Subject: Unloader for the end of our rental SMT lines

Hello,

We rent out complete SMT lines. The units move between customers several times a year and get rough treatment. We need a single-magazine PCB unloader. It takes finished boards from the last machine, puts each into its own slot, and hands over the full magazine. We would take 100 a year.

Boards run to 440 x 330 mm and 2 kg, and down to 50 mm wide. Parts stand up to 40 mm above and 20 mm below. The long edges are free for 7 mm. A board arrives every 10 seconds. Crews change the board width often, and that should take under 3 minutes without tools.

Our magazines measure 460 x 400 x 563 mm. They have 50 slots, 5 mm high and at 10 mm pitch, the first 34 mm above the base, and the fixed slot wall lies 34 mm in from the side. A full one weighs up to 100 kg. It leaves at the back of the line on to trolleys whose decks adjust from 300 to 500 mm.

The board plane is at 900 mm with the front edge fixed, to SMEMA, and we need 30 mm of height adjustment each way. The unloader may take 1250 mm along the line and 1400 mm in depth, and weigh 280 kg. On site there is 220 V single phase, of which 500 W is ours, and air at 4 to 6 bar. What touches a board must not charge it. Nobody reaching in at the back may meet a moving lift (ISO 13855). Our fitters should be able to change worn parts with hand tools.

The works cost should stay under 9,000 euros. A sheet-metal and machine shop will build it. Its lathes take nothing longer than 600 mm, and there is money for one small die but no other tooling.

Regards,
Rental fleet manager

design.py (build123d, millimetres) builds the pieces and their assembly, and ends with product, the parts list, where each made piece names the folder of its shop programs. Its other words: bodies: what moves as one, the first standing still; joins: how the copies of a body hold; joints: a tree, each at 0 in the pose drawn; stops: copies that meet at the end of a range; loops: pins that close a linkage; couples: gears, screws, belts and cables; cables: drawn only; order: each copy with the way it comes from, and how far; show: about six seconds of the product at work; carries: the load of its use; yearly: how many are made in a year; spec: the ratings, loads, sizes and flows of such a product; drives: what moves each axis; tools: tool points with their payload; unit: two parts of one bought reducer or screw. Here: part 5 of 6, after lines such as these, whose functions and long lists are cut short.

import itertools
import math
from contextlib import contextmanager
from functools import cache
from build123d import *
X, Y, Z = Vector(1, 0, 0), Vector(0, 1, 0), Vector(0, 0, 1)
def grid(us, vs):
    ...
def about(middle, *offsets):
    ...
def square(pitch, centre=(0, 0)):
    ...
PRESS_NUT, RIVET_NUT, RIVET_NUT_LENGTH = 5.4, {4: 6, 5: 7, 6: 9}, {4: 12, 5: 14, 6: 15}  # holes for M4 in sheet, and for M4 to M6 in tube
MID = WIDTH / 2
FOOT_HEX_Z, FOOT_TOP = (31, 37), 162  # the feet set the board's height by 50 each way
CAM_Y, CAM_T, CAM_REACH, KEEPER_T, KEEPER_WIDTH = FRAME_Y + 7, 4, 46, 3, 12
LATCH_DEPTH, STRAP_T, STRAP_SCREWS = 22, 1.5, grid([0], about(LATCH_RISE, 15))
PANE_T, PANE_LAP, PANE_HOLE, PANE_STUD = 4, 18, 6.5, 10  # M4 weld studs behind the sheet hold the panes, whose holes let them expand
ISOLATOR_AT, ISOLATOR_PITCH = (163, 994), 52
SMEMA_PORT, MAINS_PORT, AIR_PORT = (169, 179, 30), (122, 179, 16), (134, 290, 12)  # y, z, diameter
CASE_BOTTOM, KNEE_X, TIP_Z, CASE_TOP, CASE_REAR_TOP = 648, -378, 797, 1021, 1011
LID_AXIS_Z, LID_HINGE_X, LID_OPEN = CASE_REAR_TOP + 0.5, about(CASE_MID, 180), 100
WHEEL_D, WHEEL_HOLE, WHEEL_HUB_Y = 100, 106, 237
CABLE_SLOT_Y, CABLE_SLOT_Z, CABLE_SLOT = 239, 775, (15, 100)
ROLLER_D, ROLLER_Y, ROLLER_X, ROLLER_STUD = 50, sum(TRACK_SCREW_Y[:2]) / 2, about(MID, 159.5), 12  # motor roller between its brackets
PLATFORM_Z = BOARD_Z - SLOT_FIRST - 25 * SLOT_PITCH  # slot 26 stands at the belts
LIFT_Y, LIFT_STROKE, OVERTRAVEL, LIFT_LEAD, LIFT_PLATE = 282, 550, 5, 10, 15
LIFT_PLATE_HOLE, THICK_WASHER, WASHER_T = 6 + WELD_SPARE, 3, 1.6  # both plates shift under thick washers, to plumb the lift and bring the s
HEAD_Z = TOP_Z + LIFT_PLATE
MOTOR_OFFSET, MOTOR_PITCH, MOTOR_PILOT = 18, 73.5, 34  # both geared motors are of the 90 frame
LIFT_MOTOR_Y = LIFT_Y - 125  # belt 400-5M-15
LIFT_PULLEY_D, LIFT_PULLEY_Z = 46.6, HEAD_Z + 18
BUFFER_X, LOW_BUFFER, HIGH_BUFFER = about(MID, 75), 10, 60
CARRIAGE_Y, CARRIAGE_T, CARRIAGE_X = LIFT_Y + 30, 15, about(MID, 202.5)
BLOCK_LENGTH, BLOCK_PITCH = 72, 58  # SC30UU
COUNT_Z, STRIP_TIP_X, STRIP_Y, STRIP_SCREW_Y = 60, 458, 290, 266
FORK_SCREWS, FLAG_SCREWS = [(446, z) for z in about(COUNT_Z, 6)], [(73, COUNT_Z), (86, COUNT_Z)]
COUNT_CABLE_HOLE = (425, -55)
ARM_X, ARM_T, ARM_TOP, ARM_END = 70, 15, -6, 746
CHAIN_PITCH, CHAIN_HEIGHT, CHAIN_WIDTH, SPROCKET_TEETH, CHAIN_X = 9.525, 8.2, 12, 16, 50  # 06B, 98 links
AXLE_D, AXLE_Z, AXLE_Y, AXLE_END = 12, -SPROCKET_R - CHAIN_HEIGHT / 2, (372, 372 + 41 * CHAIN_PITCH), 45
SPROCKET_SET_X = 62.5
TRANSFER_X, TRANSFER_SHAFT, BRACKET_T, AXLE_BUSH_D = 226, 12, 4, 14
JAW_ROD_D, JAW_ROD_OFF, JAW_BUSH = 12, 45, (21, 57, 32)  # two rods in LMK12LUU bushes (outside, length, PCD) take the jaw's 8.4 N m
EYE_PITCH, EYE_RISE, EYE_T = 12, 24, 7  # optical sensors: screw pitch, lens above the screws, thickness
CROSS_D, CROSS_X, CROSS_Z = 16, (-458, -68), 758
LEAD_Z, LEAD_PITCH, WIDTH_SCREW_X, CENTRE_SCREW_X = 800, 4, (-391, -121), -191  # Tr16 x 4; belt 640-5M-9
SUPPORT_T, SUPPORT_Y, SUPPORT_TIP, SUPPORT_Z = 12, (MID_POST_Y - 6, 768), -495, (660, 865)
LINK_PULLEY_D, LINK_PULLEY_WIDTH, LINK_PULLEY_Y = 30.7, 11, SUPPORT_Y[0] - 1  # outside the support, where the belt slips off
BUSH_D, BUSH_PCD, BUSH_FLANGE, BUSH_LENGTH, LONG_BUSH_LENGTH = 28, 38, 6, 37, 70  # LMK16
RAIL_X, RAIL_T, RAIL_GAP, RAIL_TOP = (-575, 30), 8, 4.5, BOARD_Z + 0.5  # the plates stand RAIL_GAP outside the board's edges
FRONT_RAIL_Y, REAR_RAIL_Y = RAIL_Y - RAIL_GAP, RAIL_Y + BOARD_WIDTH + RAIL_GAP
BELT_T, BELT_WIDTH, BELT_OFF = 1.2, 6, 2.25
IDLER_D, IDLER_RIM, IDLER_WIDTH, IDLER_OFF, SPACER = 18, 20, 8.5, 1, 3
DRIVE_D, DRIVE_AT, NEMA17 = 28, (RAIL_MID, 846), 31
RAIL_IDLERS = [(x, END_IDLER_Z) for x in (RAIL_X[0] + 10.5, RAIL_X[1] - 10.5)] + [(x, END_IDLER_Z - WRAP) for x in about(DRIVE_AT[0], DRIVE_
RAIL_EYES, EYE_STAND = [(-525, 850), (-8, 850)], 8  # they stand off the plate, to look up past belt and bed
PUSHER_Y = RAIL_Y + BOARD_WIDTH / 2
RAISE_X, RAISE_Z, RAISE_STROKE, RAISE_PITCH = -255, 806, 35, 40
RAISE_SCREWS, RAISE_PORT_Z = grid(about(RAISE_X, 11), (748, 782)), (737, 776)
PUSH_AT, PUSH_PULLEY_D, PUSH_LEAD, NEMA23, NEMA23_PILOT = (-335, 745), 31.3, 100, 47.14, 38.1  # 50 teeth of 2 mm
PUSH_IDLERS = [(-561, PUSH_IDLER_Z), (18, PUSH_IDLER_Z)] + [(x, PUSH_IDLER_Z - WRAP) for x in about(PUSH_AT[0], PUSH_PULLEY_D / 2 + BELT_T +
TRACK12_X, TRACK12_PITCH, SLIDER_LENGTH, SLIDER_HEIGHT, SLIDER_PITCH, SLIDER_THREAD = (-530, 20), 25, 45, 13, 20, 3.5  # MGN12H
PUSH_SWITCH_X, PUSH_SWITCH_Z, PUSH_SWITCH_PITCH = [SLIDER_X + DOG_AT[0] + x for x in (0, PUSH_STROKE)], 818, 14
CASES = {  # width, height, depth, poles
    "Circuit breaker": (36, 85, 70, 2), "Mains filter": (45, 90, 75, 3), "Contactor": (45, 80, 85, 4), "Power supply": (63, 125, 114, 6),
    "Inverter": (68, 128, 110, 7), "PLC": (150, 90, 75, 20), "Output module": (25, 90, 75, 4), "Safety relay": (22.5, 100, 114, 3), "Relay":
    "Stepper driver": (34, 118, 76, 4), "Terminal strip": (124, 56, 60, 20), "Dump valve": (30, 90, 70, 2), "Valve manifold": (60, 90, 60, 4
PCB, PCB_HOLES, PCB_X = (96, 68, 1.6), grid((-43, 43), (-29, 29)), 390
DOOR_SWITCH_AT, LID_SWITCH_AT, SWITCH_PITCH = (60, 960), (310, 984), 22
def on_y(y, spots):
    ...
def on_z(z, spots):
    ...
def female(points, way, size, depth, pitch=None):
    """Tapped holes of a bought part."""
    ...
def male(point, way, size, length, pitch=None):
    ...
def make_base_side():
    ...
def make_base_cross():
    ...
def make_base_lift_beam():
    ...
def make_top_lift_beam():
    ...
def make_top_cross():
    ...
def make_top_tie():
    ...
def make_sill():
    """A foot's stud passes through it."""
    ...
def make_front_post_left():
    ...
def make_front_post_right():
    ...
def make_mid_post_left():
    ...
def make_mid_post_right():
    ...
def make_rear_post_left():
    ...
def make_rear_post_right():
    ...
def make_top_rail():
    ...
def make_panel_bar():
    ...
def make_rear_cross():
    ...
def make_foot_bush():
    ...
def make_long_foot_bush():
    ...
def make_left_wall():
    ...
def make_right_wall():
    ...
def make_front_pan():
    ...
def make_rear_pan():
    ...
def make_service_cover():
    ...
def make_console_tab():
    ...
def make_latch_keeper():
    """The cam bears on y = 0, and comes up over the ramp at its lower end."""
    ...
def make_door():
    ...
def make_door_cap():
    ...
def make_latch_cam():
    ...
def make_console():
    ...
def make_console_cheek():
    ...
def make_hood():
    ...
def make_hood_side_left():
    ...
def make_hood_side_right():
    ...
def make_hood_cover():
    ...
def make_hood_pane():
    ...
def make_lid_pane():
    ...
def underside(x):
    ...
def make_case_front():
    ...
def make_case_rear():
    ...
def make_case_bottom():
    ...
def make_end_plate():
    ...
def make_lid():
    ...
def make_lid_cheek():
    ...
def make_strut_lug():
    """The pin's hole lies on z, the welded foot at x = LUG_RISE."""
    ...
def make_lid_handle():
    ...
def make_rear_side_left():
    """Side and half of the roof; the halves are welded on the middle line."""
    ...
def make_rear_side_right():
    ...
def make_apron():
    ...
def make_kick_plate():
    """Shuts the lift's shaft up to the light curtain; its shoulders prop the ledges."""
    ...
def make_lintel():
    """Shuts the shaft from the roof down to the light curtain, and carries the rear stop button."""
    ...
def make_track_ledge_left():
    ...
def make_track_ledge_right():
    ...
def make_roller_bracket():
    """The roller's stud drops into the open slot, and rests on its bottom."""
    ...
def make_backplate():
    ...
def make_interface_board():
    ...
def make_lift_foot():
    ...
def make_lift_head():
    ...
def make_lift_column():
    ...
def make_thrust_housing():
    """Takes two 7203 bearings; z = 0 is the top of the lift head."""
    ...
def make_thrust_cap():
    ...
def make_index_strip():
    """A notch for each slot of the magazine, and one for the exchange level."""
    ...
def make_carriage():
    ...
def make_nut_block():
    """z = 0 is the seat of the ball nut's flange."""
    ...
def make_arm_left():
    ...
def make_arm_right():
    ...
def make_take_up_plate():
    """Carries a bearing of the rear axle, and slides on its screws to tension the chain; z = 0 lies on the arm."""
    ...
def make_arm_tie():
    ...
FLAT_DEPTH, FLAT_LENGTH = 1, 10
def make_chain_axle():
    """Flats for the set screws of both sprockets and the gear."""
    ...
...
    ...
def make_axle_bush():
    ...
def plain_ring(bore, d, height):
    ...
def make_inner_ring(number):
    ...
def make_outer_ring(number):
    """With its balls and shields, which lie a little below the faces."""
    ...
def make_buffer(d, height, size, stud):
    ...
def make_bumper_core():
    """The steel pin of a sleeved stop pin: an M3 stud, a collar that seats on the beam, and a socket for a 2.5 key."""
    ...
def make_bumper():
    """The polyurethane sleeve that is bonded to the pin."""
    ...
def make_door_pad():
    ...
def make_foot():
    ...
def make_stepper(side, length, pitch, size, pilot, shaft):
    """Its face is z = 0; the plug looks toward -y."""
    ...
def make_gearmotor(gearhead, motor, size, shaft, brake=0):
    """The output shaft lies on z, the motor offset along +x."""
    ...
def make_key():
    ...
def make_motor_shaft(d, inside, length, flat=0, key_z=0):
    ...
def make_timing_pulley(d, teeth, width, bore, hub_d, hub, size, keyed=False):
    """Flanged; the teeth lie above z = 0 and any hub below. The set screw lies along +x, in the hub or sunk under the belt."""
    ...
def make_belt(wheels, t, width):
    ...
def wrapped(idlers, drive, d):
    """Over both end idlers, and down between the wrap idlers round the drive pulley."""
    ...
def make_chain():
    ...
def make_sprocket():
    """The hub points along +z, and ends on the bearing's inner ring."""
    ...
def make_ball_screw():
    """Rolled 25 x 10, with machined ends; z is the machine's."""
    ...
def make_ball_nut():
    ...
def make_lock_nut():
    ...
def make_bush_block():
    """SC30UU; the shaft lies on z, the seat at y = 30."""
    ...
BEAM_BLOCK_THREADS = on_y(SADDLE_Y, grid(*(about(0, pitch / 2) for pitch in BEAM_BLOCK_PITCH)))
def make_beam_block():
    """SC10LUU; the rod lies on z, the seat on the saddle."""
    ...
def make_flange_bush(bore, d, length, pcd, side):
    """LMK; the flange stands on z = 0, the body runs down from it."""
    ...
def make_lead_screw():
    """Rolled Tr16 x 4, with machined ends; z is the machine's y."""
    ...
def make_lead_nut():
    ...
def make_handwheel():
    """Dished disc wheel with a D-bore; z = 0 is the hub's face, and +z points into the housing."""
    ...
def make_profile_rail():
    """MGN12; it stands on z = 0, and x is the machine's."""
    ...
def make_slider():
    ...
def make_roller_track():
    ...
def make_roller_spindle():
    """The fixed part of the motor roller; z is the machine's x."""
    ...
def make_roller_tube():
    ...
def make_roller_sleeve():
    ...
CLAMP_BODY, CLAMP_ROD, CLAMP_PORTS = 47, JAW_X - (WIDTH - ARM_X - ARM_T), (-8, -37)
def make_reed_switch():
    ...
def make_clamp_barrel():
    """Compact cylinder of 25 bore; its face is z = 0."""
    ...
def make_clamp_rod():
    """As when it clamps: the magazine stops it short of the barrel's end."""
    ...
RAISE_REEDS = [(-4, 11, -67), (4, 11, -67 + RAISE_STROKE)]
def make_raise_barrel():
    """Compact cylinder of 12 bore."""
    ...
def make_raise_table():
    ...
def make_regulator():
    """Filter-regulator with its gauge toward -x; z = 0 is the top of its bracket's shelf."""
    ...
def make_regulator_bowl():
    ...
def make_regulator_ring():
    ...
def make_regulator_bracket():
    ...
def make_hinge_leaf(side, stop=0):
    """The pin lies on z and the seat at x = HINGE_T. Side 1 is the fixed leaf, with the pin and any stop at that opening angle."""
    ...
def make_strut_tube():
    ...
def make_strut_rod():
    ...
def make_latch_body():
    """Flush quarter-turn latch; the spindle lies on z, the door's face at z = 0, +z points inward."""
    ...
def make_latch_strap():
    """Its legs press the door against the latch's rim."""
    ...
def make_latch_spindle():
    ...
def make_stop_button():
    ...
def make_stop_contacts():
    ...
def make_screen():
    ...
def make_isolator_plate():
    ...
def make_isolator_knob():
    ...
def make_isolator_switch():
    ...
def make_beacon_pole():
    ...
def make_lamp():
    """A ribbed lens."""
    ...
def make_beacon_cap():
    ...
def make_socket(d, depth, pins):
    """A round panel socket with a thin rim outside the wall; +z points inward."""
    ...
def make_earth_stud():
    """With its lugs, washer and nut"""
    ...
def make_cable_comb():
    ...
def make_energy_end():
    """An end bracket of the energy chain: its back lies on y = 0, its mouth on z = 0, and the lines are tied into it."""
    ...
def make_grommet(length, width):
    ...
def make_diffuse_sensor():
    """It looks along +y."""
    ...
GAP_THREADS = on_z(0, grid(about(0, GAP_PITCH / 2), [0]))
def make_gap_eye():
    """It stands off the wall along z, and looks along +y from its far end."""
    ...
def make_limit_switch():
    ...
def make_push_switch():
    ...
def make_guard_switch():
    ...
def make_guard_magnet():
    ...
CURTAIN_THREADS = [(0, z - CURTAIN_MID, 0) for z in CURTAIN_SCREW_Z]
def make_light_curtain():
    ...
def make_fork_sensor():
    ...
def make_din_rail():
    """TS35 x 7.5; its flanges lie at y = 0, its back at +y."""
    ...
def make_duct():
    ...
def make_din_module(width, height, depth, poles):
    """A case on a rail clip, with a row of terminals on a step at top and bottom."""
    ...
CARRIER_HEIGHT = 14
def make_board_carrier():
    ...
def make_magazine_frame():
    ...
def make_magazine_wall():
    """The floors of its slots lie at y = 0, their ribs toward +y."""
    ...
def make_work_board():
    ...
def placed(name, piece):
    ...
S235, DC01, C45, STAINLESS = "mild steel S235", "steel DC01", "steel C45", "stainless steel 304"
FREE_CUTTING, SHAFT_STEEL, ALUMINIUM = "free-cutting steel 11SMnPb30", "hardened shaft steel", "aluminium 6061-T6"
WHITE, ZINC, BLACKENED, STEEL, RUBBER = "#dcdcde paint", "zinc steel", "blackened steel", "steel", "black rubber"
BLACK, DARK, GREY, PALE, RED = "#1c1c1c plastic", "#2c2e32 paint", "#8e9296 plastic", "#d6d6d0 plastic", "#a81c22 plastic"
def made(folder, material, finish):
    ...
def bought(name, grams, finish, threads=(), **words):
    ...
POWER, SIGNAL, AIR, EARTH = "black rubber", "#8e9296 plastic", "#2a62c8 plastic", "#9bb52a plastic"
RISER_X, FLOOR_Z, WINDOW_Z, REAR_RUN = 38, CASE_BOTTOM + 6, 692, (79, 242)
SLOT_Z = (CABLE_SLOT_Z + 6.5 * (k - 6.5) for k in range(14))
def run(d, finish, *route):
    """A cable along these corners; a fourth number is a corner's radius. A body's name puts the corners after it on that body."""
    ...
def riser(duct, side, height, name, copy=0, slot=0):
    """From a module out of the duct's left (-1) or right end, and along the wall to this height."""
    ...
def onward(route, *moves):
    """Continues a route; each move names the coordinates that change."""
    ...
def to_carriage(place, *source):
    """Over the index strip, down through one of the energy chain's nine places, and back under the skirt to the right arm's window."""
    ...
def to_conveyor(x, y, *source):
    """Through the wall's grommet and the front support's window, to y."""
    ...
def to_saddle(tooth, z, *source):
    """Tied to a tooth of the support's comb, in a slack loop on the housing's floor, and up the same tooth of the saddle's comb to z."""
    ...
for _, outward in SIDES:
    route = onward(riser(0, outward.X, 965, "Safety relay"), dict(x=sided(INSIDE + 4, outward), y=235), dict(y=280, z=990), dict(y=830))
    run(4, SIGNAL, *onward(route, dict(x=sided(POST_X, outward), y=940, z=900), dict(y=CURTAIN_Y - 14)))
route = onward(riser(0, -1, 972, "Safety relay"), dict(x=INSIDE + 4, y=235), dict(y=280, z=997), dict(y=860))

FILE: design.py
route = onward(to_carriage(0, "PLC", 0, -2), dict(x=COUNT_CABLE_HOLE[0]), dict(y=360), dict(z=PLATFORM_Z + COUNT_CABLE_HOLE[1]), dict(y=300))
run(3, SIGNAL, *onward(route, dict(x=446), dict(z=PLATFORM_Z + COUNT_Z - 12)))

# conveyor and pusher
PLUG_Z, PLUG_OFF, EYE_Y = DRIVE_AT[1] - 26, RAIL_T + 35.5, FRONT_RAIL_Y + EYE_STAND + EYE_T / 2
run(5, POWER, *onward(to_conveyor(-61, 290, "Stepper driver", 0), dict(x=DRIVE_AT[0]), dict(z=795), dict(y=FRONT_RAIL_Y - PLUG_OFF), dict(z=PLUG_Z)))
run(3, SIGNAL, *onward(to_conveyor(-45, EYE_Y, "PLC", 0, -3), dict(x=RAIL_EYES[1][0]), dict(z=RAIL_EYES[1][1] - 7)))
run(5, POWER, *onward(to_conveyor(-54, 420, "Stepper driver", 1), dict(z=FLOOR_Z, y=480), dict(y=600), dict(x=-150), "rear rail", dict(x=DRIVE_AT[0] + 50, y=REAR_RAIL_Y + PLUG_OFF), dict(x=DRIVE_AT[0], z=FLOOR_Z + 30), dict(z=PLUG_Z)))
run(3, SIGNAL, *onward(to_conveyor(-68, 282, "PLC", 0, -3), dict(x=-160), dict(x=KNEE_X, z=CASE_BOTTOM + 18), dict(x=RAIL_EYES[0][0], z=underside(RAIL_EYES[0][0]) + 18), dict(y=EYE_Y, z=810), dict(z=RAIL_EYES[0][1] - 7)))
for tooth, z in enumerate(RAISE_PORT_Z):
    run(4, AIR, *onward(to_saddle(tooth, z, "Valve manifold", 0, 0), dict(y=PUSHER_Y - 4.5)))
for tooth, (x, y, z) in enumerate(RAISE_REEDS, 2):
    run(2.5, SIGNAL, *onward(to_saddle(tooth, 740, "PLC", 0, 1), dict(y=PUSHER_Y + y), dict(z=715 - 2 * tooth), dict(x=RAISE_X + x), dict(z=RAISE_Z + z)))
for tooth, d, finish, slot, x in ((4, 4.5, POWER, 0, PUSH_AT[0] - 4), (5, 3.5, SIGNAL, -1, PUSH_AT[0] + 4)):
    route = onward(to_saddle(tooth, 745, "Stepper driver", 2, slot), dict(y=PUSHER_Y - 76.5), dict(z=650 + 6 * tooth), "beam")
    run(d, finish, *onward(route, dict(x=x), dict(z=PUSH_AT[1] - 33)))
for tooth, x in enumerate(PUSH_SWITCH_X, 6):
    route = onward(to_saddle(tooth, 750, "PLC", 0, tooth - 9), dict(y=PUSHER_Y - 50), "beam", dict(x=-295), dict(z=777), dict(x=PUSH_AT[0]), dict(y=PUSHER_Y - 9))
    run(3, SIGNAL, *onward(route, dict(z=PUSH_SWITCH_Z), dict(x=x + math.copysign(13, PUSH_AT[0] - x))))
run(3, EARTH, *onward(riser(1, -1, next(SLOT_Z), "Terminal strip", 0, 1), dict(y=CABLE_SLOT_Y), dict(x=CROSS_X[1]), dict(y=SUPPORT_Y[0] - 2), dict(z=CROSS_Z + 5)))
run(3, SIGNAL, *onward(riser(0, -1, next(SLOT_Z), "Safety relay"), dict(y=CABLE_SLOT_Y), dict(x=-11), dict(z=LID_SWITCH_AT[1]), dict(y=LID_SWITCH_AT[0] - 18)))

if __name__ == "__main__":
    assembly = Compound(children=[
        *placed("Base side", make_base_side()),  # Base side
        *placed("Base cross", make_base_cross()),  # Base cross
        *placed("Base lift beam", make_base_lift_beam()),  # Base lift beam
        *placed("Top lift beam", make_top_lift_beam()),  # Top lift beam
        *placed("Top cross", make_top_cross()),  # Top cross
        *placed("Top tie", make_top_tie()),  # Top tie
        *placed("Sill", make_sill()),  # Sill
        *placed("Front post left", make_front_post_left()),  # Front post left
        *placed("Front post right", make_front_post_right()),  # Front post right
        *placed("Mid post left", make_mid_post_left()),  # Mid post left
        *placed("Mid post right", make_mid_post_right()),  # Mid post right
        *placed("Rear post left", make_rear_post_left()),  # Rear post left
        *placed("Rear post right", make_rear_post_right()),  # Rear post right
        *placed("Top rail", make_top_rail()),  # Top rail
        *placed("Panel bar", make_panel_bar()),  # Panel bar
        *placed("Rear cross", make_rear_cross()),  # Rear cross
        *placed("Foot bush", make_foot_bush()),  # Foot bush
        *placed("Long foot bush", make_long_foot_bush()),  # Long foot bush
        *placed("Latch keeper", make_latch_keeper()),  # Latch keeper
        *placed("Track ledge left", make_track_ledge_left()),  # Track ledge left
        *placed("Track ledge right", make_track_ledge_right()),  # Track ledge right
        *placed("Strut lug", make_strut_lug()),  # Strut lug
        *placed("Left wall", make_left_wall()),  # Left wall
        *placed("Right wall", make_right_wall()),  # Right wall
        *placed("Service cover", make_service_cover()),  # Service cover
        *placed("Console tab", make_console_tab()),  # Console tab
        *placed("Door", make_door()),  # Door
        *placed("Door cap", make_door_cap()),  # Door cap
        *placed("Console", make_console()),  # Console
        *placed("Console cheek", make_console_cheek()),  # Console cheek
        *placed("Hood", make_hood()),  # Hood
        *placed("Hood side left", make_hood_side_left()),  # Hood side left
        *placed("Hood side right", make_hood_side_right()),  # Hood side right
        *placed("Hood cover", make_hood_cover()),  # Hood cover
        *placed("Case front", make_case_front()),  # Case front
        *placed("Case rear", make_case_rear()),  # Case rear
        *placed("Case bottom", make_case_bottom()),  # Case bottom
        *placed("End plate", make_end_plate()),  # End plate
        *placed("Lid", make_lid()),  # Lid
        *placed("Lid cheek", make_lid_cheek()),  # Lid cheek
        *placed("Rear side left", make_rear_side_left()),  # Rear side left
        *placed("Rear side right", make_rear_side_right()),  # Rear side right
        *placed("Apron", make_apron()),  # Apron
        *placed("Kick plate", make_kick_plate()),  # Kick plate
        *placed("Lintel", make_lintel()),  # Lintel
        *placed("Front pan", make_front_pan()),  # Front pan
        *placed("Rear pan", make_rear_pan()),  # Rear pan
        *placed("Lift foot", make_lift_foot()),  # Lift foot
        *placed("Lift head", make_lift_head()),  # Lift head
        *placed("Motor bracket", make_motor_bracket()),  # Motor bracket
        *placed("Latch cam", make_latch_cam()),  # Latch cam
        *placed("Limit flag", make_limit_flag()),  # Limit flag
        *placed("Energy chain carrier", make_energy_carrier()),  # Energy chain carrier
        *placed("Roller bracket", make_roller_bracket()),  # Roller bracket
        *placed("Thrust housing", make_thrust_housing()),  # Thrust housing
        *placed("Thrust cap", make_thrust_cap()),  # Thrust cap
        *placed("Axle gear", make_axle_gear()),  # Axle gear
        *placed("Motor pinion", make_motor_pinion()),  # Motor pinion
        *placed("Idler spacer", make_idler_spacer()),  # Idler spacer
        *placed("Front collar", make_front_collar()),  # Front collar
        *placed("Rear collar", make_rear_collar()),  # Rear collar
        *placed("Lift column", make_lift_column()),  # Lift column
        *placed("Cross shaft", make_cross_shaft()),  # Cross shaft
        *placed("Chain axle", make_chain_axle()),  # Chain axle
        *placed("Jaw rod", make_jaw_rod()),  # Jaw rod
        *placed("Beam rod", make_beam_rod()),  # Beam rod
        *placed("Carriage", make_carriage()),  # Carriage
        *placed("Nut block", make_nut_block()),  # Nut block
        *placed("Arm left", make_arm_left()),  # Arm left
        *placed("Arm right", make_arm_right()),  # Arm right
        *placed("Arm tie", make_arm_tie()),  # Arm tie
        *placed("Take-up plate", make_take_up_plate()),  # Take-up plate
        *placed("Clamp jaw", make_clamp_jaw()),  # Clamp jaw
        *placed("Front support", make_front_support()),  # Front support
        *placed("Rear support", make_rear_support()),  # Rear support
        *placed("Rail post", make_rail_post()),  # Rail post
        *placed("Roller post", make_roller_post()),  # Roller post
        *placed("Width stop", make_width_stop()),  # Width stop
        *placed("Front rail", make_front_rail()),  # Front rail
        *placed("Rear rail", make_rear_rail()),  # Rear rail
        *placed("Belt bed", make_belt_bed()),  # Belt bed
        *placed("Idler", make_idler()),  # Idler
        *placed("Drive pulley", make_drive_pulley()),  # Drive pulley
        *placed("Saddle", make_saddle()),  # Saddle
        *placed("Pusher beam", make_pusher_beam()),  # Pusher beam
        *placed("Finger shoe", make_finger_shoe()),  # Finger shoe
        *placed("Belt grip", make_belt_grip()),  # Belt grip
        *placed("Rail guide", make_rail_guide()),  # Rail guide
        *placed("Index strip", make_index_strip()),  # Index strip
        *placed("Side guide", make_side_guide()),  # Side guide
        *placed("Lid handle", make_lid_handle()),  # Lid handle
        *placed("Wear strip", make_wear_strip()),  # Wear strip
        *placed("Magazine stop", make_magazine_stop()),  # Magazine stop
        *placed("End stop", make_end_stop()),  # End stop
        *placed("Finger", make_finger()),  # Finger
        *placed("Hood pane", make_hood_pane()),  # Hood pane
        *placed("Lid pane", make_lid_pane()),  # Lid pane
        *placed("Jaw pad", make_jaw_pad()),  # Jaw pad
        *placed("Backplate", make_backplate()),  # Backplate
        *placed("Interface board", make_interface_board()),  # Interface board
        *placed("Levelling foot", make_foot()),  # Levelling foot
        *placed("Lock nut M16", hex_nut(16, 24, 8)),  # Lock nut M16
        *placed("Nut M4", hex_nut(4, 7, 3.2)),  # Nut M4
        *placed("Nut M5", hex_nut(5, 8, 4.7)),  # Nut M5
        *placed("Lock nut M6", make_lock_nut_m6()),  # Lock nut M6
        *placed("Thin nut M12", hex_nut(12, 18, 6)),  # Thin nut M12
        *placed("Flange nut M4", make_flange_nut()),  # Flange nut M4
        *placed("Weld stud", make_weld_stud()),  # Weld stud
        *placed("Press nut M4", make_press_nut()),  # Press nut M4
        *placed("Rivet nut M4", make_rivet_nut(4)),  # Rivet nut M4
        *placed("Rivet nut M5", make_rivet_nut(5)),  # Rivet nut M5
        *placed("Rivet nut M6", make_rivet_nut(6)),  # Rivet nut M6
        *placed("Locking screw", make_screw("ISO7380", 4, 10)),  # Locking screw
        *placed("Sensor spacer", plain_ring(3.2, 6, EYE_STAND)),  # Sensor spacer
        *placed("Axle spacer", plain_ring(AXLE_D + 0.1, 16, ARM_T)),  # Axle spacer
        *placed("Axle bush", make_axle_bush()),  # Axle bush
        *placed("Strut pin", make_strut_pin()),  # Strut pin
        *placed("Strut tube", make_strut_tube()),  # Strut tube
        *placed("Strut rod", make_strut_rod()),  # Strut rod
        *placed("Roller spindle", make_roller_spindle()),  # Roller spindle
        *placed("Roller tube", make_roller_tube()),  # Roller tube
        *placed("Roller sleeve", make_roller_sleeve()),  # Roller sleeve
        *placed("Cable comb", make_cable_comb()),  # Cable comb
        *placed("Energy chain end", make_energy_end()),  # Energy chain end
        *placed("Washer M8", plain_ring(8.4, 16, WASHER_T)),  # Washer M8
        *placed("Wide washer", plain_ring(4.3, 12, 1)),  # Wide washer
        *placed("Wide washer M6", plain_ring(6.4, 17, THICK_WASHER)),  # Wide washer M6
        *placed("Door pad", make_door_pad()),  # Door pad
        *placed("Bearing 624 inner", make_inner_ring("624")),  # Bearing 624 inner
        *placed("Bearing 624 outer", make_outer_ring("624")),  # Bearing 624 outer
        *placed("Bearing 6000 inner", make_inner_ring("6000")),  # Bearing 6000 inner
        *placed("Bearing 6000 outer", make_outer_ring("6000")),  # Bearing 6000 outer
        *placed("Bearing 6001 inner", make_inner_ring("6001")),  # Bearing 6001 inner
        *placed("Bearing 6001 outer", make_outer_ring("6001")),  # Bearing 6001 outer
        *placed("Bearing 6203 inner", make_inner_ring("6203")),  # Bearing 6203 inner
        *placed("Bearing 6203 outer", make_outer_ring("6203")),  # Bearing 6203 outer
        *placed("Bearing 7203 inner", make_inner_ring("7203")),  # Bearing 7203 inner
        *placed("Bearing 7203 outer", make_outer_ring("7203")),  # Bearing 7203 outer
        *placed("Low buffer", make_buffer(20, LOW_BUFFER, 6, 10)),  # Low buffer
        *placed("High buffer", make_buffer(25, HIGH_BUFFER, 6, 10)),  # High buffer
        *placed("Bumper core", make_bumper_core()),  # Bumper core
        *placed("Bumper", make_bumper()),  # Bumper
        *placed("Bush block", make_bush_block()),  # Bush block
        *placed("Beam block", make_beam_block()),  # Beam block
        *placed("Ball screw", make_ball_screw()),  # Ball screw
        *placed("Ball nut", make_ball_nut()),  # Ball nut
        *placed("Screw lock nut", make_lock_nut()),  # Screw lock nut
        *placed("Lift motor", make_gearmotor(65, 125, 8, 15, 55)),  # Lift motor
        *placed("Lift motor shaft", make_motor_shaft(15, 55, 45, key_z=30)),  # Lift motor shaft
        *placed("Transfer motor", make_gearmotor(60, 105, 6, TRANSFER_SHAFT)),  # Transfer motor
        *placed("Transfer motor shaft", make_motor_shaft(TRANSFER_SHAFT, 50, 32, FLAT_DEPTH)),  # Transfer motor shaft
        *placed("Belt motor", make_stepper(42, 40, NEMA17, 3, 22, 5)),  # Belt motor
        *placed("Belt motor shaft", make_motor_shaft(5, 35, 17.5, 0.5)),  # Belt motor shaft
        *placed("Pusher motor", make_stepper(56.4, 76, NEMA23, 4, NEMA23_PILOT, 8)),  # Pusher motor
        *placed("Pusher motor shaft", make_motor_shaft(8, 70, 26, 0.5)),  # Pusher motor shaft
        *placed("Key", make_key()),  # Key
        *placed("Screw pulley", make_timing_pulley(LIFT_PULLEY_D, 30, 20, 14.01, 36, 14, 6, True)),  # Screw pulley
        *placed("Lift motor pulley", make_timing_pulley(LIFT_PULLEY_D, 30, 20, 15.01, 36, 14, 6, True)),  # Lift motor pulley
        *placed("Link pulley", make_timing_pulley(LINK_PULLEY_D, 20, LINK_PULLEY_WIDTH, 10.02, 0, 0, 4)),  # Link pulley
        *placed("Pusher pulley", make_timing_pulley(PUSH_PULLEY_D, 50, IDLER_WIDTH, 8.01, 20, 7, 3)),  # Pusher pulley
        *placed("Lift belt", make_belt([(MID, y, LIFT_PULLEY_D / 2) for y in (LIFT_Y, LIFT_MOTOR_Y)], 2.2, 15)),  # Lift belt
        *placed("Link belt", make_belt([(x, LEAD_Z, LINK_PULLEY_D / 2) for x in WIDTH_SCREW_X], 2.2, 9)),  # Link belt
        *placed("Pusher belt", make_belt(wrapped(PUSH_IDLERS, PUSH_AT, PUSH_PULLEY_D), BELT_T, BELT_WIDTH)),  # Pusher belt
        *placed("Edge belt", make_belt(wrapped(RAIL_IDLERS, DRIVE_AT, DRIVE_D), BELT_T, BELT_WIDTH)),  # Edge belt
        *placed("Chain", make_chain()),  # Chain
        *placed("Sprocket", make_sprocket()),  # Sprocket
        *placed("Flange bush", make_flange_bush(CROSS_D, BUSH_D, BUSH_LENGTH, BUSH_PCD, 37)),  # Flange bush
        *placed("Long flange bush", make_flange_bush(CROSS_D, BUSH_D, LONG_BUSH_LENGTH, BUSH_PCD, 37)),  # Long flange bush

        *placed("Jaw bush", make_flange_bush(JAW_ROD_D, *JAW_BUSH, 32)),  # Jaw bush
        *placed("Lead screw", make_lead_screw()),  # Lead screw
        *placed("Lead nut", make_lead_nut()),  # Lead nut
        *placed("Handwheel", make_handwheel()),  # Handwheel
        *placed("Profile rail", make_profile_rail()),  # Profile rail
        *placed("Slider", make_slider()),  # Slider
        *placed("Roller track", make_roller_track()),  # Roller track
        *placed("Clamp barrel", make_clamp_barrel()),  # Clamp barrel
        *placed("Clamp rod", make_clamp_rod()),  # Clamp rod
        *placed("Clamp switch", make_reed_switch()),  # Clamp switch
        *placed("Finger cylinder", make_raise_barrel()),  # Finger cylinder
        *placed("Finger cylinder table", make_raise_table()),  # Finger cylinder table
        *placed("Finger switch", make_reed_switch()),  # Finger switch
        *placed("Regulator", make_regulator()),  # Regulator
        *placed("Regulator bowl", make_regulator_bowl()),  # Regulator bowl
        *placed("Regulator ring", make_regulator_ring()),  # Regulator ring
        *placed("Regulator bracket", make_regulator_bracket()),  # Regulator bracket
        *placed("Door hinge fixed leaf", make_hinge_leaf(1)),  # Door hinge fixed leaf
        *placed("Door hinge leaf", make_hinge_leaf(-1)),  # Door hinge leaf
        *placed("Lid hinge fixed leaf", make_hinge_leaf(1, LID_OPEN)),  # Lid hinge fixed leaf
        *placed("Lid hinge leaf", make_hinge_leaf(-1)),  # Lid hinge leaf
        *placed("Latch body", make_latch_body()),  # Latch body
        *placed("Latch strap", make_latch_strap()),  # Latch strap
        *placed("Latch spindle", make_latch_spindle()),  # Latch spindle
        *placed("Stop legend", plain_ring(22.3, 60, 1)),  # Stop legend
        *placed("Stop button", make_stop_button()),  # Stop button
        *placed("Stop contacts", make_stop_contacts()),  # Stop contacts
        *placed("Touch screen", make_screen()),  # Touch screen
        *placed("Isolator plate", make_isolator_plate()),  # Isolator plate
        *placed("Isolator knob", make_isolator_knob()),  # Isolator knob
        *placed("Isolator switch", make_isolator_switch()),  # Isolator switch
        *placed("Beacon pole", make_beacon_pole()),  # Beacon pole
        *placed("Green lamp", make_lamp()),  # Green lamp
        *placed("Amber lamp", make_lamp()),  # Amber lamp
        *placed("Red lamp", make_lamp()),  # Red lamp
        *placed("Beacon cap", make_beacon_cap()),  # Beacon cap
        *placed("SMEMA socket", make_socket(SMEMA_PORT[2], 26, 14)),  # SMEMA socket
        *placed("SMEMA socket nut", hex_nut(SMEMA_PORT[2], 36, 6)),  # SMEMA socket nut
        *placed("Mains socket", make_socket(MAINS_PORT[2], 24, 3)),  # Mains socket
        *placed("Mains socket nut", hex_nut(MAINS_PORT[2], 20, 5)),  # Mains socket nut
        *placed("Earth stud", make_earth_stud()),  # Earth stud
        *placed("Cable grommet", make_grommet(*CABLE_SLOT[::-1])),  # Cable grommet
        *placed("Round grommet", make_grommet(0, AIR_PORT[2])),  # Round grommet
        *placed("Diffuse sensor", make_diffuse_sensor()),  # Diffuse sensor
        *placed("Gap sensor", make_gap_eye()),  # Gap sensor
        *placed("Count sensor", make_fork_sensor()),  # Count sensor
        *placed("Limit switch", make_limit_switch()),  # Limit switch
        *placed("Pusher switch", make_push_switch()),  # Pusher switch
        *placed("Guard switch", make_guard_switch()),  # Guard switch
        *placed("Guard magnet", make_guard_magnet()),  # Guard magnet
        *placed("Light curtain", make_light_curtain()),  # Light curtain
        *placed("DIN rail", make_din_rail()),  # DIN rail
        *placed("Cable duct", make_duct()),  # Cable duct
        *placed("Circuit breaker", make_din_module(*CASES["Circuit breaker"])),  # Circuit breaker
        *placed("Mains filter", make_din_module(*CASES["Mains filter"])),  # Mains filter
        *placed("Contactor", make_din_module(*CASES["Contactor"])),  # Contactor
        *placed("Power supply", make_din_module(*CASES["Power supply"])),  # Power supply
        *placed("Inverter", make_din_module(*CASES["Inverter"])),  # Inverter
        *placed("PLC", make_din_module(*CASES["PLC"])),  # PLC
        *placed("Output module", make_din_module(*CASES["Output module"])),  # Output module
        *placed("Safety relay", make_din_module(*CASES["Safety relay"])),  # Safety relay
        *placed("Relay", make_din_module(*CASES["Relay"])),  # Relay
        *placed("Stepper driver", make_din_module(*CASES["Stepper driver"])),  # Stepper driver
        *placed("Terminal strip", make_din_module(*CASES["Terminal strip"])),  # Terminal strip
        *placed("Dump valve", make_din_module(*CASES["Dump valve"])),  # Dump valve
        *placed("Valve manifold", make_din_module(*CASES["Valve manifold"])),  # Valve manifold
        *placed("Board carrier", make_board_carrier()),  # Board carrier
        *placed("Magazine frame", make_magazine_frame()),  # Magazine frame
        *placed("Magazine wall", make_magazine_wall()),  # Magazine wall
        *placed("Work board", make_work_board()),  # Work board
        *placed("Button screw M3x6", make_screw("ISO7380", 3, 6)),  # Button screw M3x6
        *placed("Button screw M3x8", make_screw("ISO7380", 3, 8)),  # Button screw M3x8
        *placed("Button screw M4x6", make_screw("ISO7380", 4, 6)),  # Button screw M4x6
        *placed("Button screw M4x8", make_screw("ISO7380", 4, 8)),  # Button screw M4x8
        *placed("Button screw M4x12", make_screw("ISO7380", 4, 12)),  # Button screw M4x12
        *placed("Button screw M4x14", make_screw("ISO7380", 4, 14)),  # Button screw M4x14
        *placed("Button screw M5x10", make_screw("ISO7380", 5, 10)),  # Button screw M5x10
        *placed("Button screw M5x16", make_screw("ISO7380", 5, 16)),  # Button screw M5x16
        *placed("Button screw M5x45", make_screw("ISO7380", 5, 45)),  # Button screw M5x45
        *placed("Button screw M6x20", make_screw("ISO7380", 6, 20)),  # Button screw M6x20
        *placed("Cap screw M2.5x25", make_screw("ISO4762", 2.5, 25)),  # Cap screw M2.5x25
        *placed("Cap screw M3x10", make_screw("ISO4762", 3, 10)),  # Cap screw M3x10
        *placed("Cap screw M3x12", make_screw("ISO4762", 3, 12)),  # Cap screw M3x12
        *placed("Cap screw M3x18", make_screw("ISO4762", 3, 18)),  # Cap screw M3x18
        *placed("Cap screw M3x20", make_screw("ISO4762", 3, 20)),  # Cap screw M3x20
        *placed("Cap screw M4x8", make_screw("ISO4762", 4, 8)),  # Cap screw M4x8
        *placed("Cap screw M4x10", make_screw("ISO4762", 4, 10)),  # Cap screw M4x10
        *placed("Cap screw M4x12", make_screw("ISO4762", 4, 12)),  # Cap screw M4x12
        *placed("Cap screw M4x14", make_screw("ISO4762", 4, 14)),  # Cap screw M4x14
        *placed("Cap screw M4x16", make_screw("ISO4762", 4, 16)),  # Cap screw M4x16
        *placed("Cap screw M4x20", make_screw("ISO4762", 4, 20)),  # Cap screw M4x20
        *placed("Cap screw M4x25", make_screw("ISO4762", 4, 25)),  # Cap screw M4x25
        *placed("Cap screw M4x35", make_screw("ISO4762", 4, 35)),  # Cap screw M4x35
        *placed("Cap screw M5x16", make_screw("ISO4762", 5, 16)),  # Cap screw M5x16
        *placed("Cap screw M5x25", make_screw("ISO4762", 5, 25)),  # Cap screw M5x25
        *placed("Cap screw M5x60", make_screw("ISO4762", 5, 60)),  # Cap screw M5x60
        *placed("Cap screw M6x16", make_screw("ISO4762", 6, 16)),  # Cap screw M6x16
        *placed("Cap screw M6x20", make_screw("ISO4762", 6, 20)),  # Cap screw M6x20
        *placed("Cap screw M6x25", make_screw("ISO4762", 6, 25)),  # Cap screw M6x25
        *placed("Cap screw M6x30", make_screw("ISO4762", 6, 30)),  # Cap screw M6x30
        *placed("Cap screw M8x30", make_screw("ISO4762", 8, 30)),  # Cap screw M8x30
        *placed("Cap screw M10x30", make_screw("ISO4762", 10, 30)),  # Cap screw M10x30
        *placed("Countersunk screw M3x12", make_screw("ISO10642", 3, 12)),  # Countersunk screw M3x12
        *placed("Countersunk screw M4x8", make_screw("ISO10642", 4, 8)),  # Countersunk screw M4x8
        *placed("Countersunk screw M4x10", make_screw("ISO10642", 4, 10)),  # Countersunk screw M4x10
        *placed("Countersunk screw M4x20", make_screw("ISO10642", 4, 20)),  # Countersunk screw M4x20
        *placed("Set screw M3x6", make_screw("ISO4026", 3, 6)),  # Set screw M3x6
        *placed("Set screw M3x10", make_screw("ISO4026", 3, 10)),  # Set screw M3x10
        *placed("Set screw M4x8", make_screw("ISO4026", 4, 8)),  # Set screw M4x8
        *placed("Set screw M5x8", make_screw("ISO4026", 5, 8)),  # Set screw M5x8
        *placed("Set screw M5x10", make_screw("ISO4026", 5, 10)),  # Set screw M5x10
        *placed("Set screw M6x8", make_screw("ISO4026", 6, 8)),  # Set screw M6x8
    ])

product = {
    "name": "Single-magazine PCB unloader",
    "yearly": 100,
    "pieces": {
        "Base side": made("base_side", S235, WHITE),
        "Base cross": made("base_cross", S235, WHITE),
        "Base lift beam": made("base_lift_beam", S235, WHITE),
        "Top lift beam": made("top_lift_beam", S235, WHITE),
        "Top cross": made("top_cross", S235, WHITE),
        "Top tie": made("top_tie", S235, WHITE),
        "Sill": made("sill", S235, WHITE),
        "Front post left": made("front_post_left", S235, WHITE),
        "Front post right": made("front_post_right", S235, WHITE),
        "Mid post left": made("mid_post_left", S235, WHITE),
        "Mid post right": made("mid_post_right", S235, WHITE),
        "Rear post left": made("rear_post_left", S235, WHITE),
        "Rear post right": made("rear_post_right", S235, WHITE),
        "Top rail": made("top_rail", S235, WHITE),
        "Panel bar": made("panel_bar", S235, WHITE),
        "Rear cross": made("rear_cross", S235, WHITE),
        "Foot bush": made("foot_bush", S235, WHITE),
        "Long foot bush": made("long_foot_bush", S235, WHITE),
        "Latch keeper": made("latch_keeper", S235, WHITE),
        "Track ledge left": made("track_ledge_left", S235, WHITE),
        "Track ledge right": made("track_ledge_right", S235, WHITE),
        "Strut lug": made("strut_lug", S235, WHITE),
        "Left wall": made("left_wall", DC01, WHITE),
        "Right wall": made("right_wall", DC01, WHITE),
        "Service cover": made("service_cover", DC01, WHITE),
        "Console tab": made("console_tab", DC01, WHITE),
        "Door": made("door", DC01, WHITE),
        "Door cap": made("door_cap", DC01, WHITE),
        "Console": made("console", DC01, WHITE),
        "Console cheek": made("console_cheek", DC01, WHITE),
        "Hood": made("hood", DC01, WHITE),
        "Hood side left": made("hood_side_left", DC01, WHITE),
        "Hood side right": made("hood_side_right", DC01, WHITE),
        "Hood cover": made("hood_cover", DC01, WHITE),
        "Case front": made("case_front", DC01, WHITE),
        "Case rear": made("case_rear", DC01, WHITE),
        "Case bottom": made("case_bottom", DC01, WHITE),
        "End plate": made("end_plate", DC01, WHITE),
        "Lid": made("lid", DC01, WHITE),
        "Lid cheek": made("lid_cheek", DC01, WHITE),
        "Rear side left": made("rear_side_left", DC01, WHITE),
        "Rear side right": made("rear_side_right", DC01, WHITE),
        "Apron": made("apron", DC01, WHITE),
        "Kick plate": made("kick_plate", DC01, WHITE),
        "Lintel": made("lintel", DC01, WHITE),
        "Front pan": made("front_pan", DC01, WHITE),
        "Rear pan": made("rear_pan", DC01, WHITE),
        "Lift foot": made("lift_foot", S235, ZINC),
        "Lift head": made("lift_head", S235, ZINC),
        "Motor bracket": made("motor_bracket", S235, ZINC),
        "Latch cam": made("latch_cam", S235, ZINC),
        "Limit flag": made("limit_flag", S235, ZINC),
        "Energy chain carrier": made("energy_carrier", S235, ZINC),
        "Roller bracket": made("roller_bracket", S235, ZINC),
        "Thrust housing": made("thrust_housing", C45, BLACKENED),
        "Thrust cap": made("thrust_cap", C45, BLACKENED),
        "Axle gear": made("axle_gear", C45, BLACKENED),
        "Motor pinion": made("motor_pinion", C45, BLACKENED),
        "Idler spacer": made("idler_spacer", FREE_CUTTING, ZINC),
        "Front collar": made("front_collar", FREE_CUTTING, ZINC),
        "Rear collar": made("rear_collar", FREE_CUTTING, ZINC),
        "Lift column": made("lift_column", SHAFT_STEEL, "chrome"),
        "Cross shaft": made("cross_shaft", SHAFT_STEEL, "chrome"),
        "Chain axle": made("chain_axle", SHAFT_STEEL, "chrome"),
        "Jaw rod": made("jaw_rod", SHAFT_STEEL, "chrome"),
        "Beam rod": made("beam_rod", SHAFT_STEEL, "chrome"),
        "Carriage": made("carriage", ALUMINIUM, "aluminium"),
        "Nut block": made("nut_block", ALUMINIUM, "aluminium"),
        "Arm left": made("arm_left", ALUMINIUM, "aluminium"),
        "Arm right": made("arm_right", ALUMINIUM, "aluminium"),
        "Arm tie": made("arm_tie", ALUMINIUM, "aluminium"),
        "Take-up plate": made("take_up_plate", ALUMINIUM, "aluminium"),
        "Clamp jaw": made("clamp_jaw", ALUMINIUM, "aluminium"),
        "Front support": made("front_support", ALUMINIUM, "aluminium"),
        "Rear support": made("rear_support", ALUMINIUM, "aluminium"),
        "Rail post": made("rail_post", ALUMINIUM, "aluminium"),
        "Roller post": made("roller_post", ALUMINIUM, "aluminium"),
        "Width stop": made("width_stop", ALUMINIUM, "aluminium"),
        "Front rail": made("front_rail", ALUMINIUM, "aluminium"),
        "Rear rail": made("rear_rail", ALUMINIUM, "aluminium"),
        "Belt bed": made("belt_bed", ALUMINIUM, "aluminium"),
        "Idler": made("idler", ALUMINIUM, "aluminium"),
        "Drive pulley": made("drive_pulley", ALUMINIUM, "aluminium"),
        "Saddle": made("saddle", ALUMINIUM, "aluminium"),
        "Pusher beam": made("pusher_beam", ALUMINIUM, "aluminium"),
        "Finger shoe": made("finger_shoe", ALUMINIUM, "aluminium"),
        "Belt grip": made("belt_grip", ALUMINIUM, "aluminium"),
        "Rail guide": made("rail_guide", "aluminium 6063-T6", "aluminium"),
        "Index strip": made("index_strip", STAINLESS, "stainless steel"),
        "Side guide": made("side_guide", STAINLESS, "stainless steel"),
        "Lid handle": made("lid_handle", STAINLESS, "stainless steel"),
        "Wear strip": made("wear_strip", "acetal (POM)", BLACK),
        "Magazine stop": made("magazine_stop", "acetal (POM)", BLACK),
        "End stop": made("end_stop", "acetal (POM)", BLACK),
        "Finger": made("finger", "acetal (POM)", BLACK),
        "Hood pane": made("hood_pane", "PC", "#262628 plastic"),
        "Lid pane": made("lid_pane", "PC", "#4a4a4c plastic"),
        "Jaw pad": made("jaw_pad", "rubber NBR", "black rubber"),
        "Backplate": made("backplate", "galvanised steel DX51D", ZINC),
        "Interface board": made("interface_board", "FR4", "green plastic"),
        "Levelling foot": bought("levelling foot 85, M16 x 125, 8 kN", 560, "chrome", male((0, 0, FOOT_HEX_Z[1]), Z, 16, FOOT_TOP - FOOT_HEX_Z[1]), material="steel"),
        "Lock nut M16": {"bought": "ISO4035 M16"},
        "Nut M4": {"bought": "ISO4032 M4"},
        "Nut M5": {"bought": "ISO4032 M5"},
        "Lock nut M6": {"bought": "ISO7040 M6"},
        "Thin nut M12": {"bought": "ISO4035 M12"},
        "Flange nut M4": bought("flange lock nut M4, flange 12, nylon insert", 1.6, ZINC, female([(0, 0, 0)], Z, 4, 4.4), material="steel"),
        "Weld stud": bought("capacitor-discharge weld stud ISO 13918 PT M4 x 10", 1, STEEL, male((0, 0, 1), Z, 4, PANE_STUD - 1), material="steel"),
        "Press nut M4": {"bought": "CLINCH M4"},
        "Rivet nut M4": bought("blind rivet nut M4, small head, knurled", 1.5, ZINC, female([(0, 0, -RIVET_NUT_LENGTH[4])], Z, 4, 6), material="steel"),
        "Rivet nut M5": bought("blind rivet nut M5, small head, knurled", 2.5, ZINC, female([(0, 0, -RIVET_NUT_LENGTH[5])], Z, 5, 7.5), material="steel"),
        "Rivet nut M6": bought("blind rivet nut M6, small head, knurled", 4.5, ZINC, female([(0, 0, -RIVET_NUT_LENGTH[6])], Z, 6, 9), material="steel"),
        "Locking screw": bought("button screw ISO 7380 M4 x 10 with locking patch", 1.3, BLACKENED, male((0, 0, 0), -Z, 4, 10), material="steel"),
        "Sensor spacer": bought("spacer 3.2 x 6 x 8", 0.5, "aluminium"),
        "Axle spacer": bought("spacer sleeve 12.1 x 16 x 15", 10, ZINC, material="steel"),
        "Axle bush": bought("flanged plain bush 12 x 14 x 5, dry running", 1, "#55565a plastic"),
        "Strut pin": bought("shoulder screw ISO 7379 8 x M6 x 10", 11, BLACKENED, male((0, 0, 0), -Z, 6, 11), material="steel"),
        "Strut tube": bought("gas strut 6/15, 130 N, stroke 100, 315 between its eyes", 85, DARK, material="steel"),
        "Strut rod": bought("gas strut 6/15, 130 N, stroke 100, 315 between its eyes", 50, "chrome", material="steel"),
        "Roller spindle": bought("motor roller 50 x 311, rubber sleeve, 24 V 20 W, 0.11 m/s, driver inside", 1100, ZINC, male((0, 0, ROLLER_X[0]), -Z, ROLLER_STUD, 12, 1.75) + male((0, 0, ROLLER_X[1]), Z, ROLLER_STUD, 12, 1.75)),
        "Roller tube": bought("motor roller 50 x 311, rubber sleeve, 24 V 20 W, 0.11 m/s, driver inside", 590, ZINC),
        "Roller sleeve": bought("motor roller 50 x 311, rubber sleeve, 24 V 20 W, 0.11 m/s, driver inside", 160, RUBBER, material="rubber"),
        "Cable comb": bought("strain relief comb for 8 cable ties", 4, BLACK, material="PA6"),
        "Energy chain end": bought("energy chain 22 x 25, radius 55, 24 links of 20, with two end brackets", 80, BLACK, material="PA6"),
        "Washer M8": {"bought": "ISO7089 M8"},
        "Wide washer": bought("washer DIN 9021 4.3 x 12", 1, ZINC, material="steel"),
        "Wide washer M6": bought("heavy washer DIN 7349 6.4 x 17 x 3", 4.6, ZINC, material="steel"),
        "Door pad": {"bought": "FOOT 10x3"},
        "Bearing 624 inner": {"bought": "BEARING 624"},
        "Bearing 624 outer": {"bought": "BEARING 624"},
        "Bearing 6000 inner": {"bought": "BEARING 6000"},
        "Bearing 6000 outer": {"bought": "BEARING 6000"},
        "Bearing 6001 inner": {"bought": "BEARING 6001"},
        "Bearing 6001 outer": {"bought": "BEARING 6001"},
        "Bearing 6203 inner": {"bought": "BEARING 6203"},
        "Bearing 6203 outer": {"bought": "BEARING 6203"},
        "Bearing 7203 inner": bought("angular-contact ball bearing 7203 B 2RS, for pairing", 22, STEEL, material="steel"),
        "Bearing 7203 outer": bought("angular-contact ball bearing 7203 B 2RS, for pairing", 44, STEEL, material="steel"),
        "Low buffer": bought("rubber buffer 20 x 10, M6", 12, RUBBER, male((0, 0, 0), -Z, 6, 10), material="rubber"),
        "High buffer": bought("rubber buffer 25 x 60, M6", 45, RUBBER, male((0, 0, 0), -Z, 6, 10), material="rubber"),
        "Bumper core": bought("steel stop pin 8 x 10, M3, with polyurethane sleeve", 2, ZINC, male((0, 0, 0), -Z, 3, 4), material="steel"),
        "Bumper": bought("steel stop pin 8 x 10, M3, with polyurethane sleeve", 0.3, RUBBER, material="rubber"),
        "Bush block": bought("linear ball bush block SC30UU, sealed", 735, "aluminium", female(on_y(30, square(BLOCK_PITCH)), -Y, 8, 18)),
        "Beam block": bought("linear ball bush block SC10LUU, sealed", 180, "aluminium", female(BEAM_BLOCK_THREADS, Y, 5, 12)),
        "Ball screw": bought("ball screw SFU2510 x 974, machined ends, nut with wipers", 3300, STEEL, male((0, 0, HEAD_Z - 1), Z, 17, 18, 1), material="steel"),
        "Ball nut": bought("ball screw SFU2510 x 974, machined ends, nut with wipers", 560, STEEL, material="steel"),
        "Screw lock nut": bought("bearing lock nut M17 x 1, self-locking", 32, BLACKENED, female([(0, 0, 0)], Z, 17, 12, 1), material="steel"),
        "Lift motor": bought("geared motor 90 frame, 120 W, 3 x 220 V, 5:1, power-off brake 24 V", 5500, GREY, female(on_z(0, square(MOTOR_PITCH, (MOTOR_OFFSET, 0))), -Z, 8, 20)),
        "Lift motor shaft": bought("geared motor 90 frame, 120 W, 3 x 220 V, 5:1, power-off brake 24 V", 140, STEEL, material="steel"),
        "Transfer motor": bought("reversible geared motor 90 frame, 40 W, 220 V, 25:1, capacitor in its terminal box", 3700, GREY, female(on_z(0, square(MOTOR_PITCH, (MOTOR_OFFSET, 0))), -Z, 6, 20)),
        "Transfer motor shaft": bought("reversible geared motor 90 frame, 40 W, 220 V, 25:1, capacitor in its terminal box", 70, STEEL, material="steel"),
        "Belt motor": bought("stepper motor NEMA 17 x 40, 0.4 N m, 1.5 A, short shaft", 280, DARK, female(on_z(0, square(NEMA17)), -Z, 3, 8)),
        "Belt motor shaft": bought("stepper motor NEMA 17 x 40, 0.4 N m, 1.5 A, short shaft", 8, STEEL, material="steel"),
        "Pusher motor": bought("stepper motor NEMA 23 with encoder, 1.2 N m, 3 A", 950, DARK, female(on_z(0, square(NEMA23)), -Z, 4, 8)),
        "Pusher motor shaft": bought("stepper motor NEMA 23 with encoder, 1.2 N m, 3 A", 38, STEEL, material="steel"),
        "Key": bought("parallel key DIN 6885 A 5 x 5 x 20", 4, STEEL, material="steel"),
        "Screw pulley": bought("timing pulley 30-5M-15, bore 14 with keyway", 110, "aluminium", female([(18, 0, -7)], -X, 6, 9)),
        "Lift motor pulley": bought("timing pulley 30-5M-15, bore 15 with keyway", 110, "aluminium", female([(18, 0, -7)], -X, 6, 8.5)),
        "Link pulley": bought("timing pulley 20-5M-9 without hub, bore 10", 20, "aluminium", female([(13.5, 0, LINK_PULLEY_WIDTH / 2)], -X, 4, 8.5)),
        "Pusher pulley": bought("timing pulley 50-2GT-6, bore 8", 22, "aluminium", female([(10, 0, -3.5)], -X, 3, 6)),
        "Lift belt": bought("toothed belt 400-5M-15", 22, RUBBER, material="rubber"),
        "Link belt": bought("toothed belt 640-5M-9", 22, RUBBER, material="rubber"),
        "Pusher belt": bought("toothed belt 1360-2GT-6", 12, RUBBER, material="rubber"),
        "Edge belt": bought("flat belt 6 x 1.2 x 1280, endless, elastic, static-dissipative", 11, "#1f7a66 rubber", material="rubber"),
        "Chain": bought("roller chain 06B-1, 98 links, with plastic caps", 420, BLACKENED, material="steel"),
        "Sprocket": bought("sprocket 06B-1, 16 teeth, bore 12", 140, BLACKENED, female([(15, 0, SPROCKET_SET_X - CHAIN_X)], -X, 5, 9), material="steel"),
        "Flange bush": bought("flanged linear ball bush LMK16UU", 120, STEEL, material="steel"),
        "Long flange bush": bought("flanged linear ball bush LMK16LUU", 190, STEEL, material="steel"),
        "Jaw bush": bought("flanged linear ball bush LMK12LUU", 110, STEEL, material="steel"),
        "Lead screw": bought("lead screw Tr16 x 4 x 540, machined ends, bronze flange nut", 660, STEEL, female([(0, 0, WHEEL_HUB_Y + 0.5)], Z, 4, 12), material="steel"),
        "Lead nut": bought("lead screw Tr16 x 4 x 540, machined ends, bronze flange nut", 90, "bronze", material="bronze"),
        "Handwheel": bought("solid disc handwheel 100, phenolic, D-bore 10", 150, BLACK, material="bakelite"),
        "Profile rail": bought("miniature linear guide MGN12H x 550", 355, STEEL, material="steel"),
        "Slider": bought("miniature linear guide MGN12H x 550", 54, STEEL, female(on_z(SLIDER_HEIGHT, square(SLIDER_PITCH)), -Z, 3, SLIDER_THREAD), material="steel"),
        "Roller track": bought("roller track 30 x 25 x 424 with side guide, 10 rollers", 520, ZINC, material="steel"),
        "Clamp barrel": bought("compact air cylinder 25 x 20, double acting, long rod, with two throttles and two reed switches 24 V", 150, "aluminium"),
        "Clamp rod": bought("compact air cylinder 25 x 20, double acting, long rod, with two throttles and two reed switches 24 V", 75, "chrome", female([(0, 0, CLAMP_ROD)], -Z, 6, 14), material="steel"),
        "Clamp switch": bought("compact air cylinder 25 x 20, double acting, long rod, with two throttles and two reed switches 24 V", 1, BLACK),
        "Finger cylinder": bought("compact air cylinder 12 x 35, double acting, end plate, with two throttles and two reed switches 24 V", 150, "aluminium"),
        "Finger cylinder table": bought("compact air cylinder 12 x 35, double acting, end plate, with two throttles and two reed switches 24 V", 105, STEEL, female(on_z(0, grid(about(0, RAISE_PITCH / 2), [0])), -Z, 4, 9), material="steel"),
        "Finger switch": bought("compact air cylinder 12 x 35, double acting, end plate, with two throttles and two reed switches 24 V", 1, BLACK),
        "Regulator": bought("air filter-regulator G1/4 with gauge and bracket, 0.5 to 8 bar", 230, BLACK, male((0, 0, -48), -Z, 30, 6, 1.5) + male((0, 0, 0), Z, 28, 15, 1.5)),
        "Regulator bowl": bought("air filter-regulator G1/4 with gauge and bracket, 0.5 to 8 bar", 25, "clear", female([(0, 0, -48)], -Z, 30, 8, 1.5), material="PC"),
        "Regulator ring": bought("air filter-regulator G1/4 with gauge and bracket, 0.5 to 8 bar", 6, RED, female([(0, 0, 0)], Z, 28, 8, 1.5)),
        "Regulator bracket": bought("air filter-regulator G1/4 with gauge and bracket, 0.5 to 8 bar", 45, ZINC, material="steel"),
        "Door hinge fixed leaf": bought("butt hinge 60 x 58, zinc alloy", 60, "chrome"),
        "Door hinge leaf": bought("butt hinge 60 x 58, zinc alloy", 48, "chrome"),
        "Lid hinge fixed leaf": bought("torque hinge 60 x 58, 5 N m, with stop at 100 degrees", 70, DARK),
        "Lid hinge leaf": bought("torque hinge 60 x 58, 5 N m, with stop at 100 degrees", 50, DARK),
        "Latch body": bought("flush quarter-turn cabinet latch with detent and fixing strap", 170, "#bdbdb8 paint", female(on_z(LATCH_DEPTH, STRAP_SCREWS), -Z, 4, 10)),
        "Latch strap": bought("flush quarter-turn cabinet latch with detent and fixing strap", 35, ZINC, material="steel"),
        "Latch spindle": bought("flush quarter-turn cabinet latch with detent and fixing strap", 40, "#bdbdb8 paint", female([(0, 0, CAM_Y + CAM_T - 0.2)], -Z, 4, 11.8)),
        "Stop legend": bought("yellow legend disc 60 for a 22 mm button", 3, "#e8c410 plastic"),
        "Stop button": bought("emergency stop button 40, 22 mm, turn to release, 2 NC contacts 24 V 3 A", 35, RED, male((0, 0, 0), -Z, 22, 16, 1)),
        "Stop contacts": bought("emergency stop button 40, 22 mm, turn to release, 2 NC contacts 24 V 3 A", 30, BLACK, female([(0, 0, 0)], -Z, 22, 15.5, 1)),
        "Touch screen": bought("touch screen 5 inch, 24 V 5 W, snap-in", 330, "#141416 plastic"),
        "Isolator plate": bought("panel-mounted mains isolator, 2 pole, 250 V 20 A, lockable handle 64 x 64 on a square shaft", 40, RED, female(on_z(0, grid(about(0, ISOLATOR_PITCH / 2), [0])), Z, 4, 8.5)),
        "Isolator knob": bought("panel-mounted mains isolator, 2 pole, 250 V 20 A, lockable handle 64 x 64 on a square shaft", 25, RED),
        "Isolator switch": bought("panel-mounted mains isolator, 2 pole, 250 V 20 A, lockable handle 64 x 64 on a square shaft", 130, GREY),
        "Beacon pole": bought("signal tower 45, three LED tiers with buzzer, 24 V 3 W, on a pole", 260, "#dedede plastic"),
        "Green lamp": bought("signal tower 45, three LED tiers with buzzer, 24 V 3 W, on a pole", 45, "#1e8a2a plastic"),
        "Amber lamp": bought("signal tower 45, three LED tiers with buzzer, 24 V 3 W, on a pole", 45, "#dba514 plastic"),
        "Red lamp": bought("signal tower 45, three LED tiers with buzzer, 24 V 3 W, on a pole", 45, "#7c1a1c plastic"),
        "Beacon cap": bought("signal tower 45, three LED tiers with buzzer, 24 V 3 W, on a pole", 8, "#dedede plastic"),
        "SMEMA socket": bought("round panel socket, 14 pins, SMEMA, keyed, with ring nut", 25, GREY, male((0, 0, 1), Z, SMEMA_PORT[2], 11, 1.5)),
        "SMEMA socket nut": bought("round panel socket, 14 pins, SMEMA, keyed, with ring nut", 5, GREY, female([(0, 0, 0)], Z, SMEMA_PORT[2], 6, 1.5)),
        "Mains socket": bought("round panel inlet, 3 pins, 250 V 10 A, keyed, with ring nut", 12, BLACK, male((0, 0, 1), Z, MAINS_PORT[2], 11, 1)),
        "Mains socket nut": bought("round panel inlet, 3 pins, 250 V 10 A, keyed, with ring nut", 3, BLACK, female([(0, 0, 0)], Z, MAINS_PORT[2], 5, 1)),
        "Earth stud": bought("earthing weld stud M5 with wide flange, with ring lugs, toothed washer and nut", 4, STEEL, material="steel"),
        "Cable grommet": bought("oval rubber grommet for a slot 100 x 15", 6, RUBBER, material="rubber"),
        "Round grommet": bought("rubber grommet for a hole 12", 1, RUBBER, material="rubber"),
        "Diffuse sensor": bought("slim diffuse photoelectric sensor, background suppression, 24 V, PNP", 10, DARK, female(on_z(0, grid(about(0, EYE_PITCH / 2), [0])), Z, 3, EYE_T)),
        "Gap sensor": bought("through-beam sensor, side looking, sender or receiver, 24 V, PNP", 14, DARK, female(GAP_THREADS, Z, 3, 8)),
        "Count sensor": bought("fork light barrier, 24 V, PNP", 20, DARK, female(on_y(CARRIAGE_Y, FORK_SCREWS), -Y, 3, 8)),
        "Limit switch": bought("inductive proximity sensor 18 x 18, 5 mm, 24 V, PNP", 35, "#d8701c plastic"),
        "Pusher switch": bought("flat inductive proximity sensor, 2 mm, 24 V, PNP", 6, "#d8701c plastic"),
        "Guard switch": bought("coded magnetic safety sensor, 2 channels, 24 V", 30, RED),
        "Guard magnet": bought("coded magnet for a safety sensor", 35, RED),
        "Light curtain": bought("safety light curtain bar 620, type 4, resolution 14, 10 ms, sender or receiver, 24 V 4 W", 510, "#e0c020 paint", female(CURTAIN_THREADS, Z, 4, 8)),
        "DIN rail": bought("DIN rail TS35 x 7.5 x 400", 135, ZINC, material="steel"),
        "Cable duct": bought("slotted wiring duct 40 x 50 x 400", 140, GREY, material="PVC"),
        "Circuit breaker": bought("circuit breaker 2 pole C6, 230 V, for DIN rail", 230, PALE),
        "Mains filter": bought("mains filter 250 V 6 A, for DIN rail", 300, ZINC),
        "Contactor": bought("contactor 9 A, coil 24 V 3 W, for DIN rail", 360, GREY),
        "Power supply": bought("power supply 230 V to 24 V 10 A, 240 W, for DIN rail", 1000, "aluminium"),
        "Inverter": bought("frequency inverter 0.2 kW, 1 x 230 V to 3 x 220 V 1.6 A, safe torque off, for DIN rail", 800, DARK),
        "PLC": bought("PLC 24 inputs, 16 transistor outputs, 3 pulse trains, 24 V 10 W, for DIN rail", 650, PALE),
        "Output module": bought("PLC expansion module, 8 transistor outputs 24 V 0.5 A, on the side bus, for DIN rail", 120, PALE),
        "Safety relay": bought("programmable safety relay, 12 inputs, two pairs of safe outputs 2 A, 24 V 3 W, for DIN rail", 200, "#e0c020 plastic"),
        "Relay": bought("relay with socket, 2 changeovers 250 V 8 A, coil 24 V, for DIN rail", 70, "#3a68a8 plastic"),
        "Stepper driver": bought("stepper driver 24 V, 4.2 A peak, for DIN rail", 260, DARK),
        "Terminal strip": bought("terminal blocks 2.5 mm2, 20 ways, with fuses and earth, for DIN rail", 220, GREY),
        "Dump valve": bought("3/2 soft-start and exhaust valve, vents without current, with silencer and pressure switch, 24 V 2 W, for DIN rail", 260, "aluminium"),
        "Valve manifold": bought("manifold with two 5/2 double-solenoid valves, 24 V 1 W, for DIN rail", 380, "aluminium"),
        "Board carrier": bought("circuit board carrier 100 x 72 for DIN rail", 45, "#2f7a4a plastic", female(on_y(-CARRIER_HEIGHT, PCB_HOLES), Y, 3, 9)),
        "Magazine frame": bought("PCB magazine 460 x 400 x 563, 50 slots", 4800, "aluminium", prop=True),
        "Magazine wall": bought("PCB magazine 460 x 400 x 563, 50 slots", 1300, BLACK, prop=True),
        "Work board": bought("assembled circuit board 440 x 330", 600, "#1d6b3c plastic", prop=True),
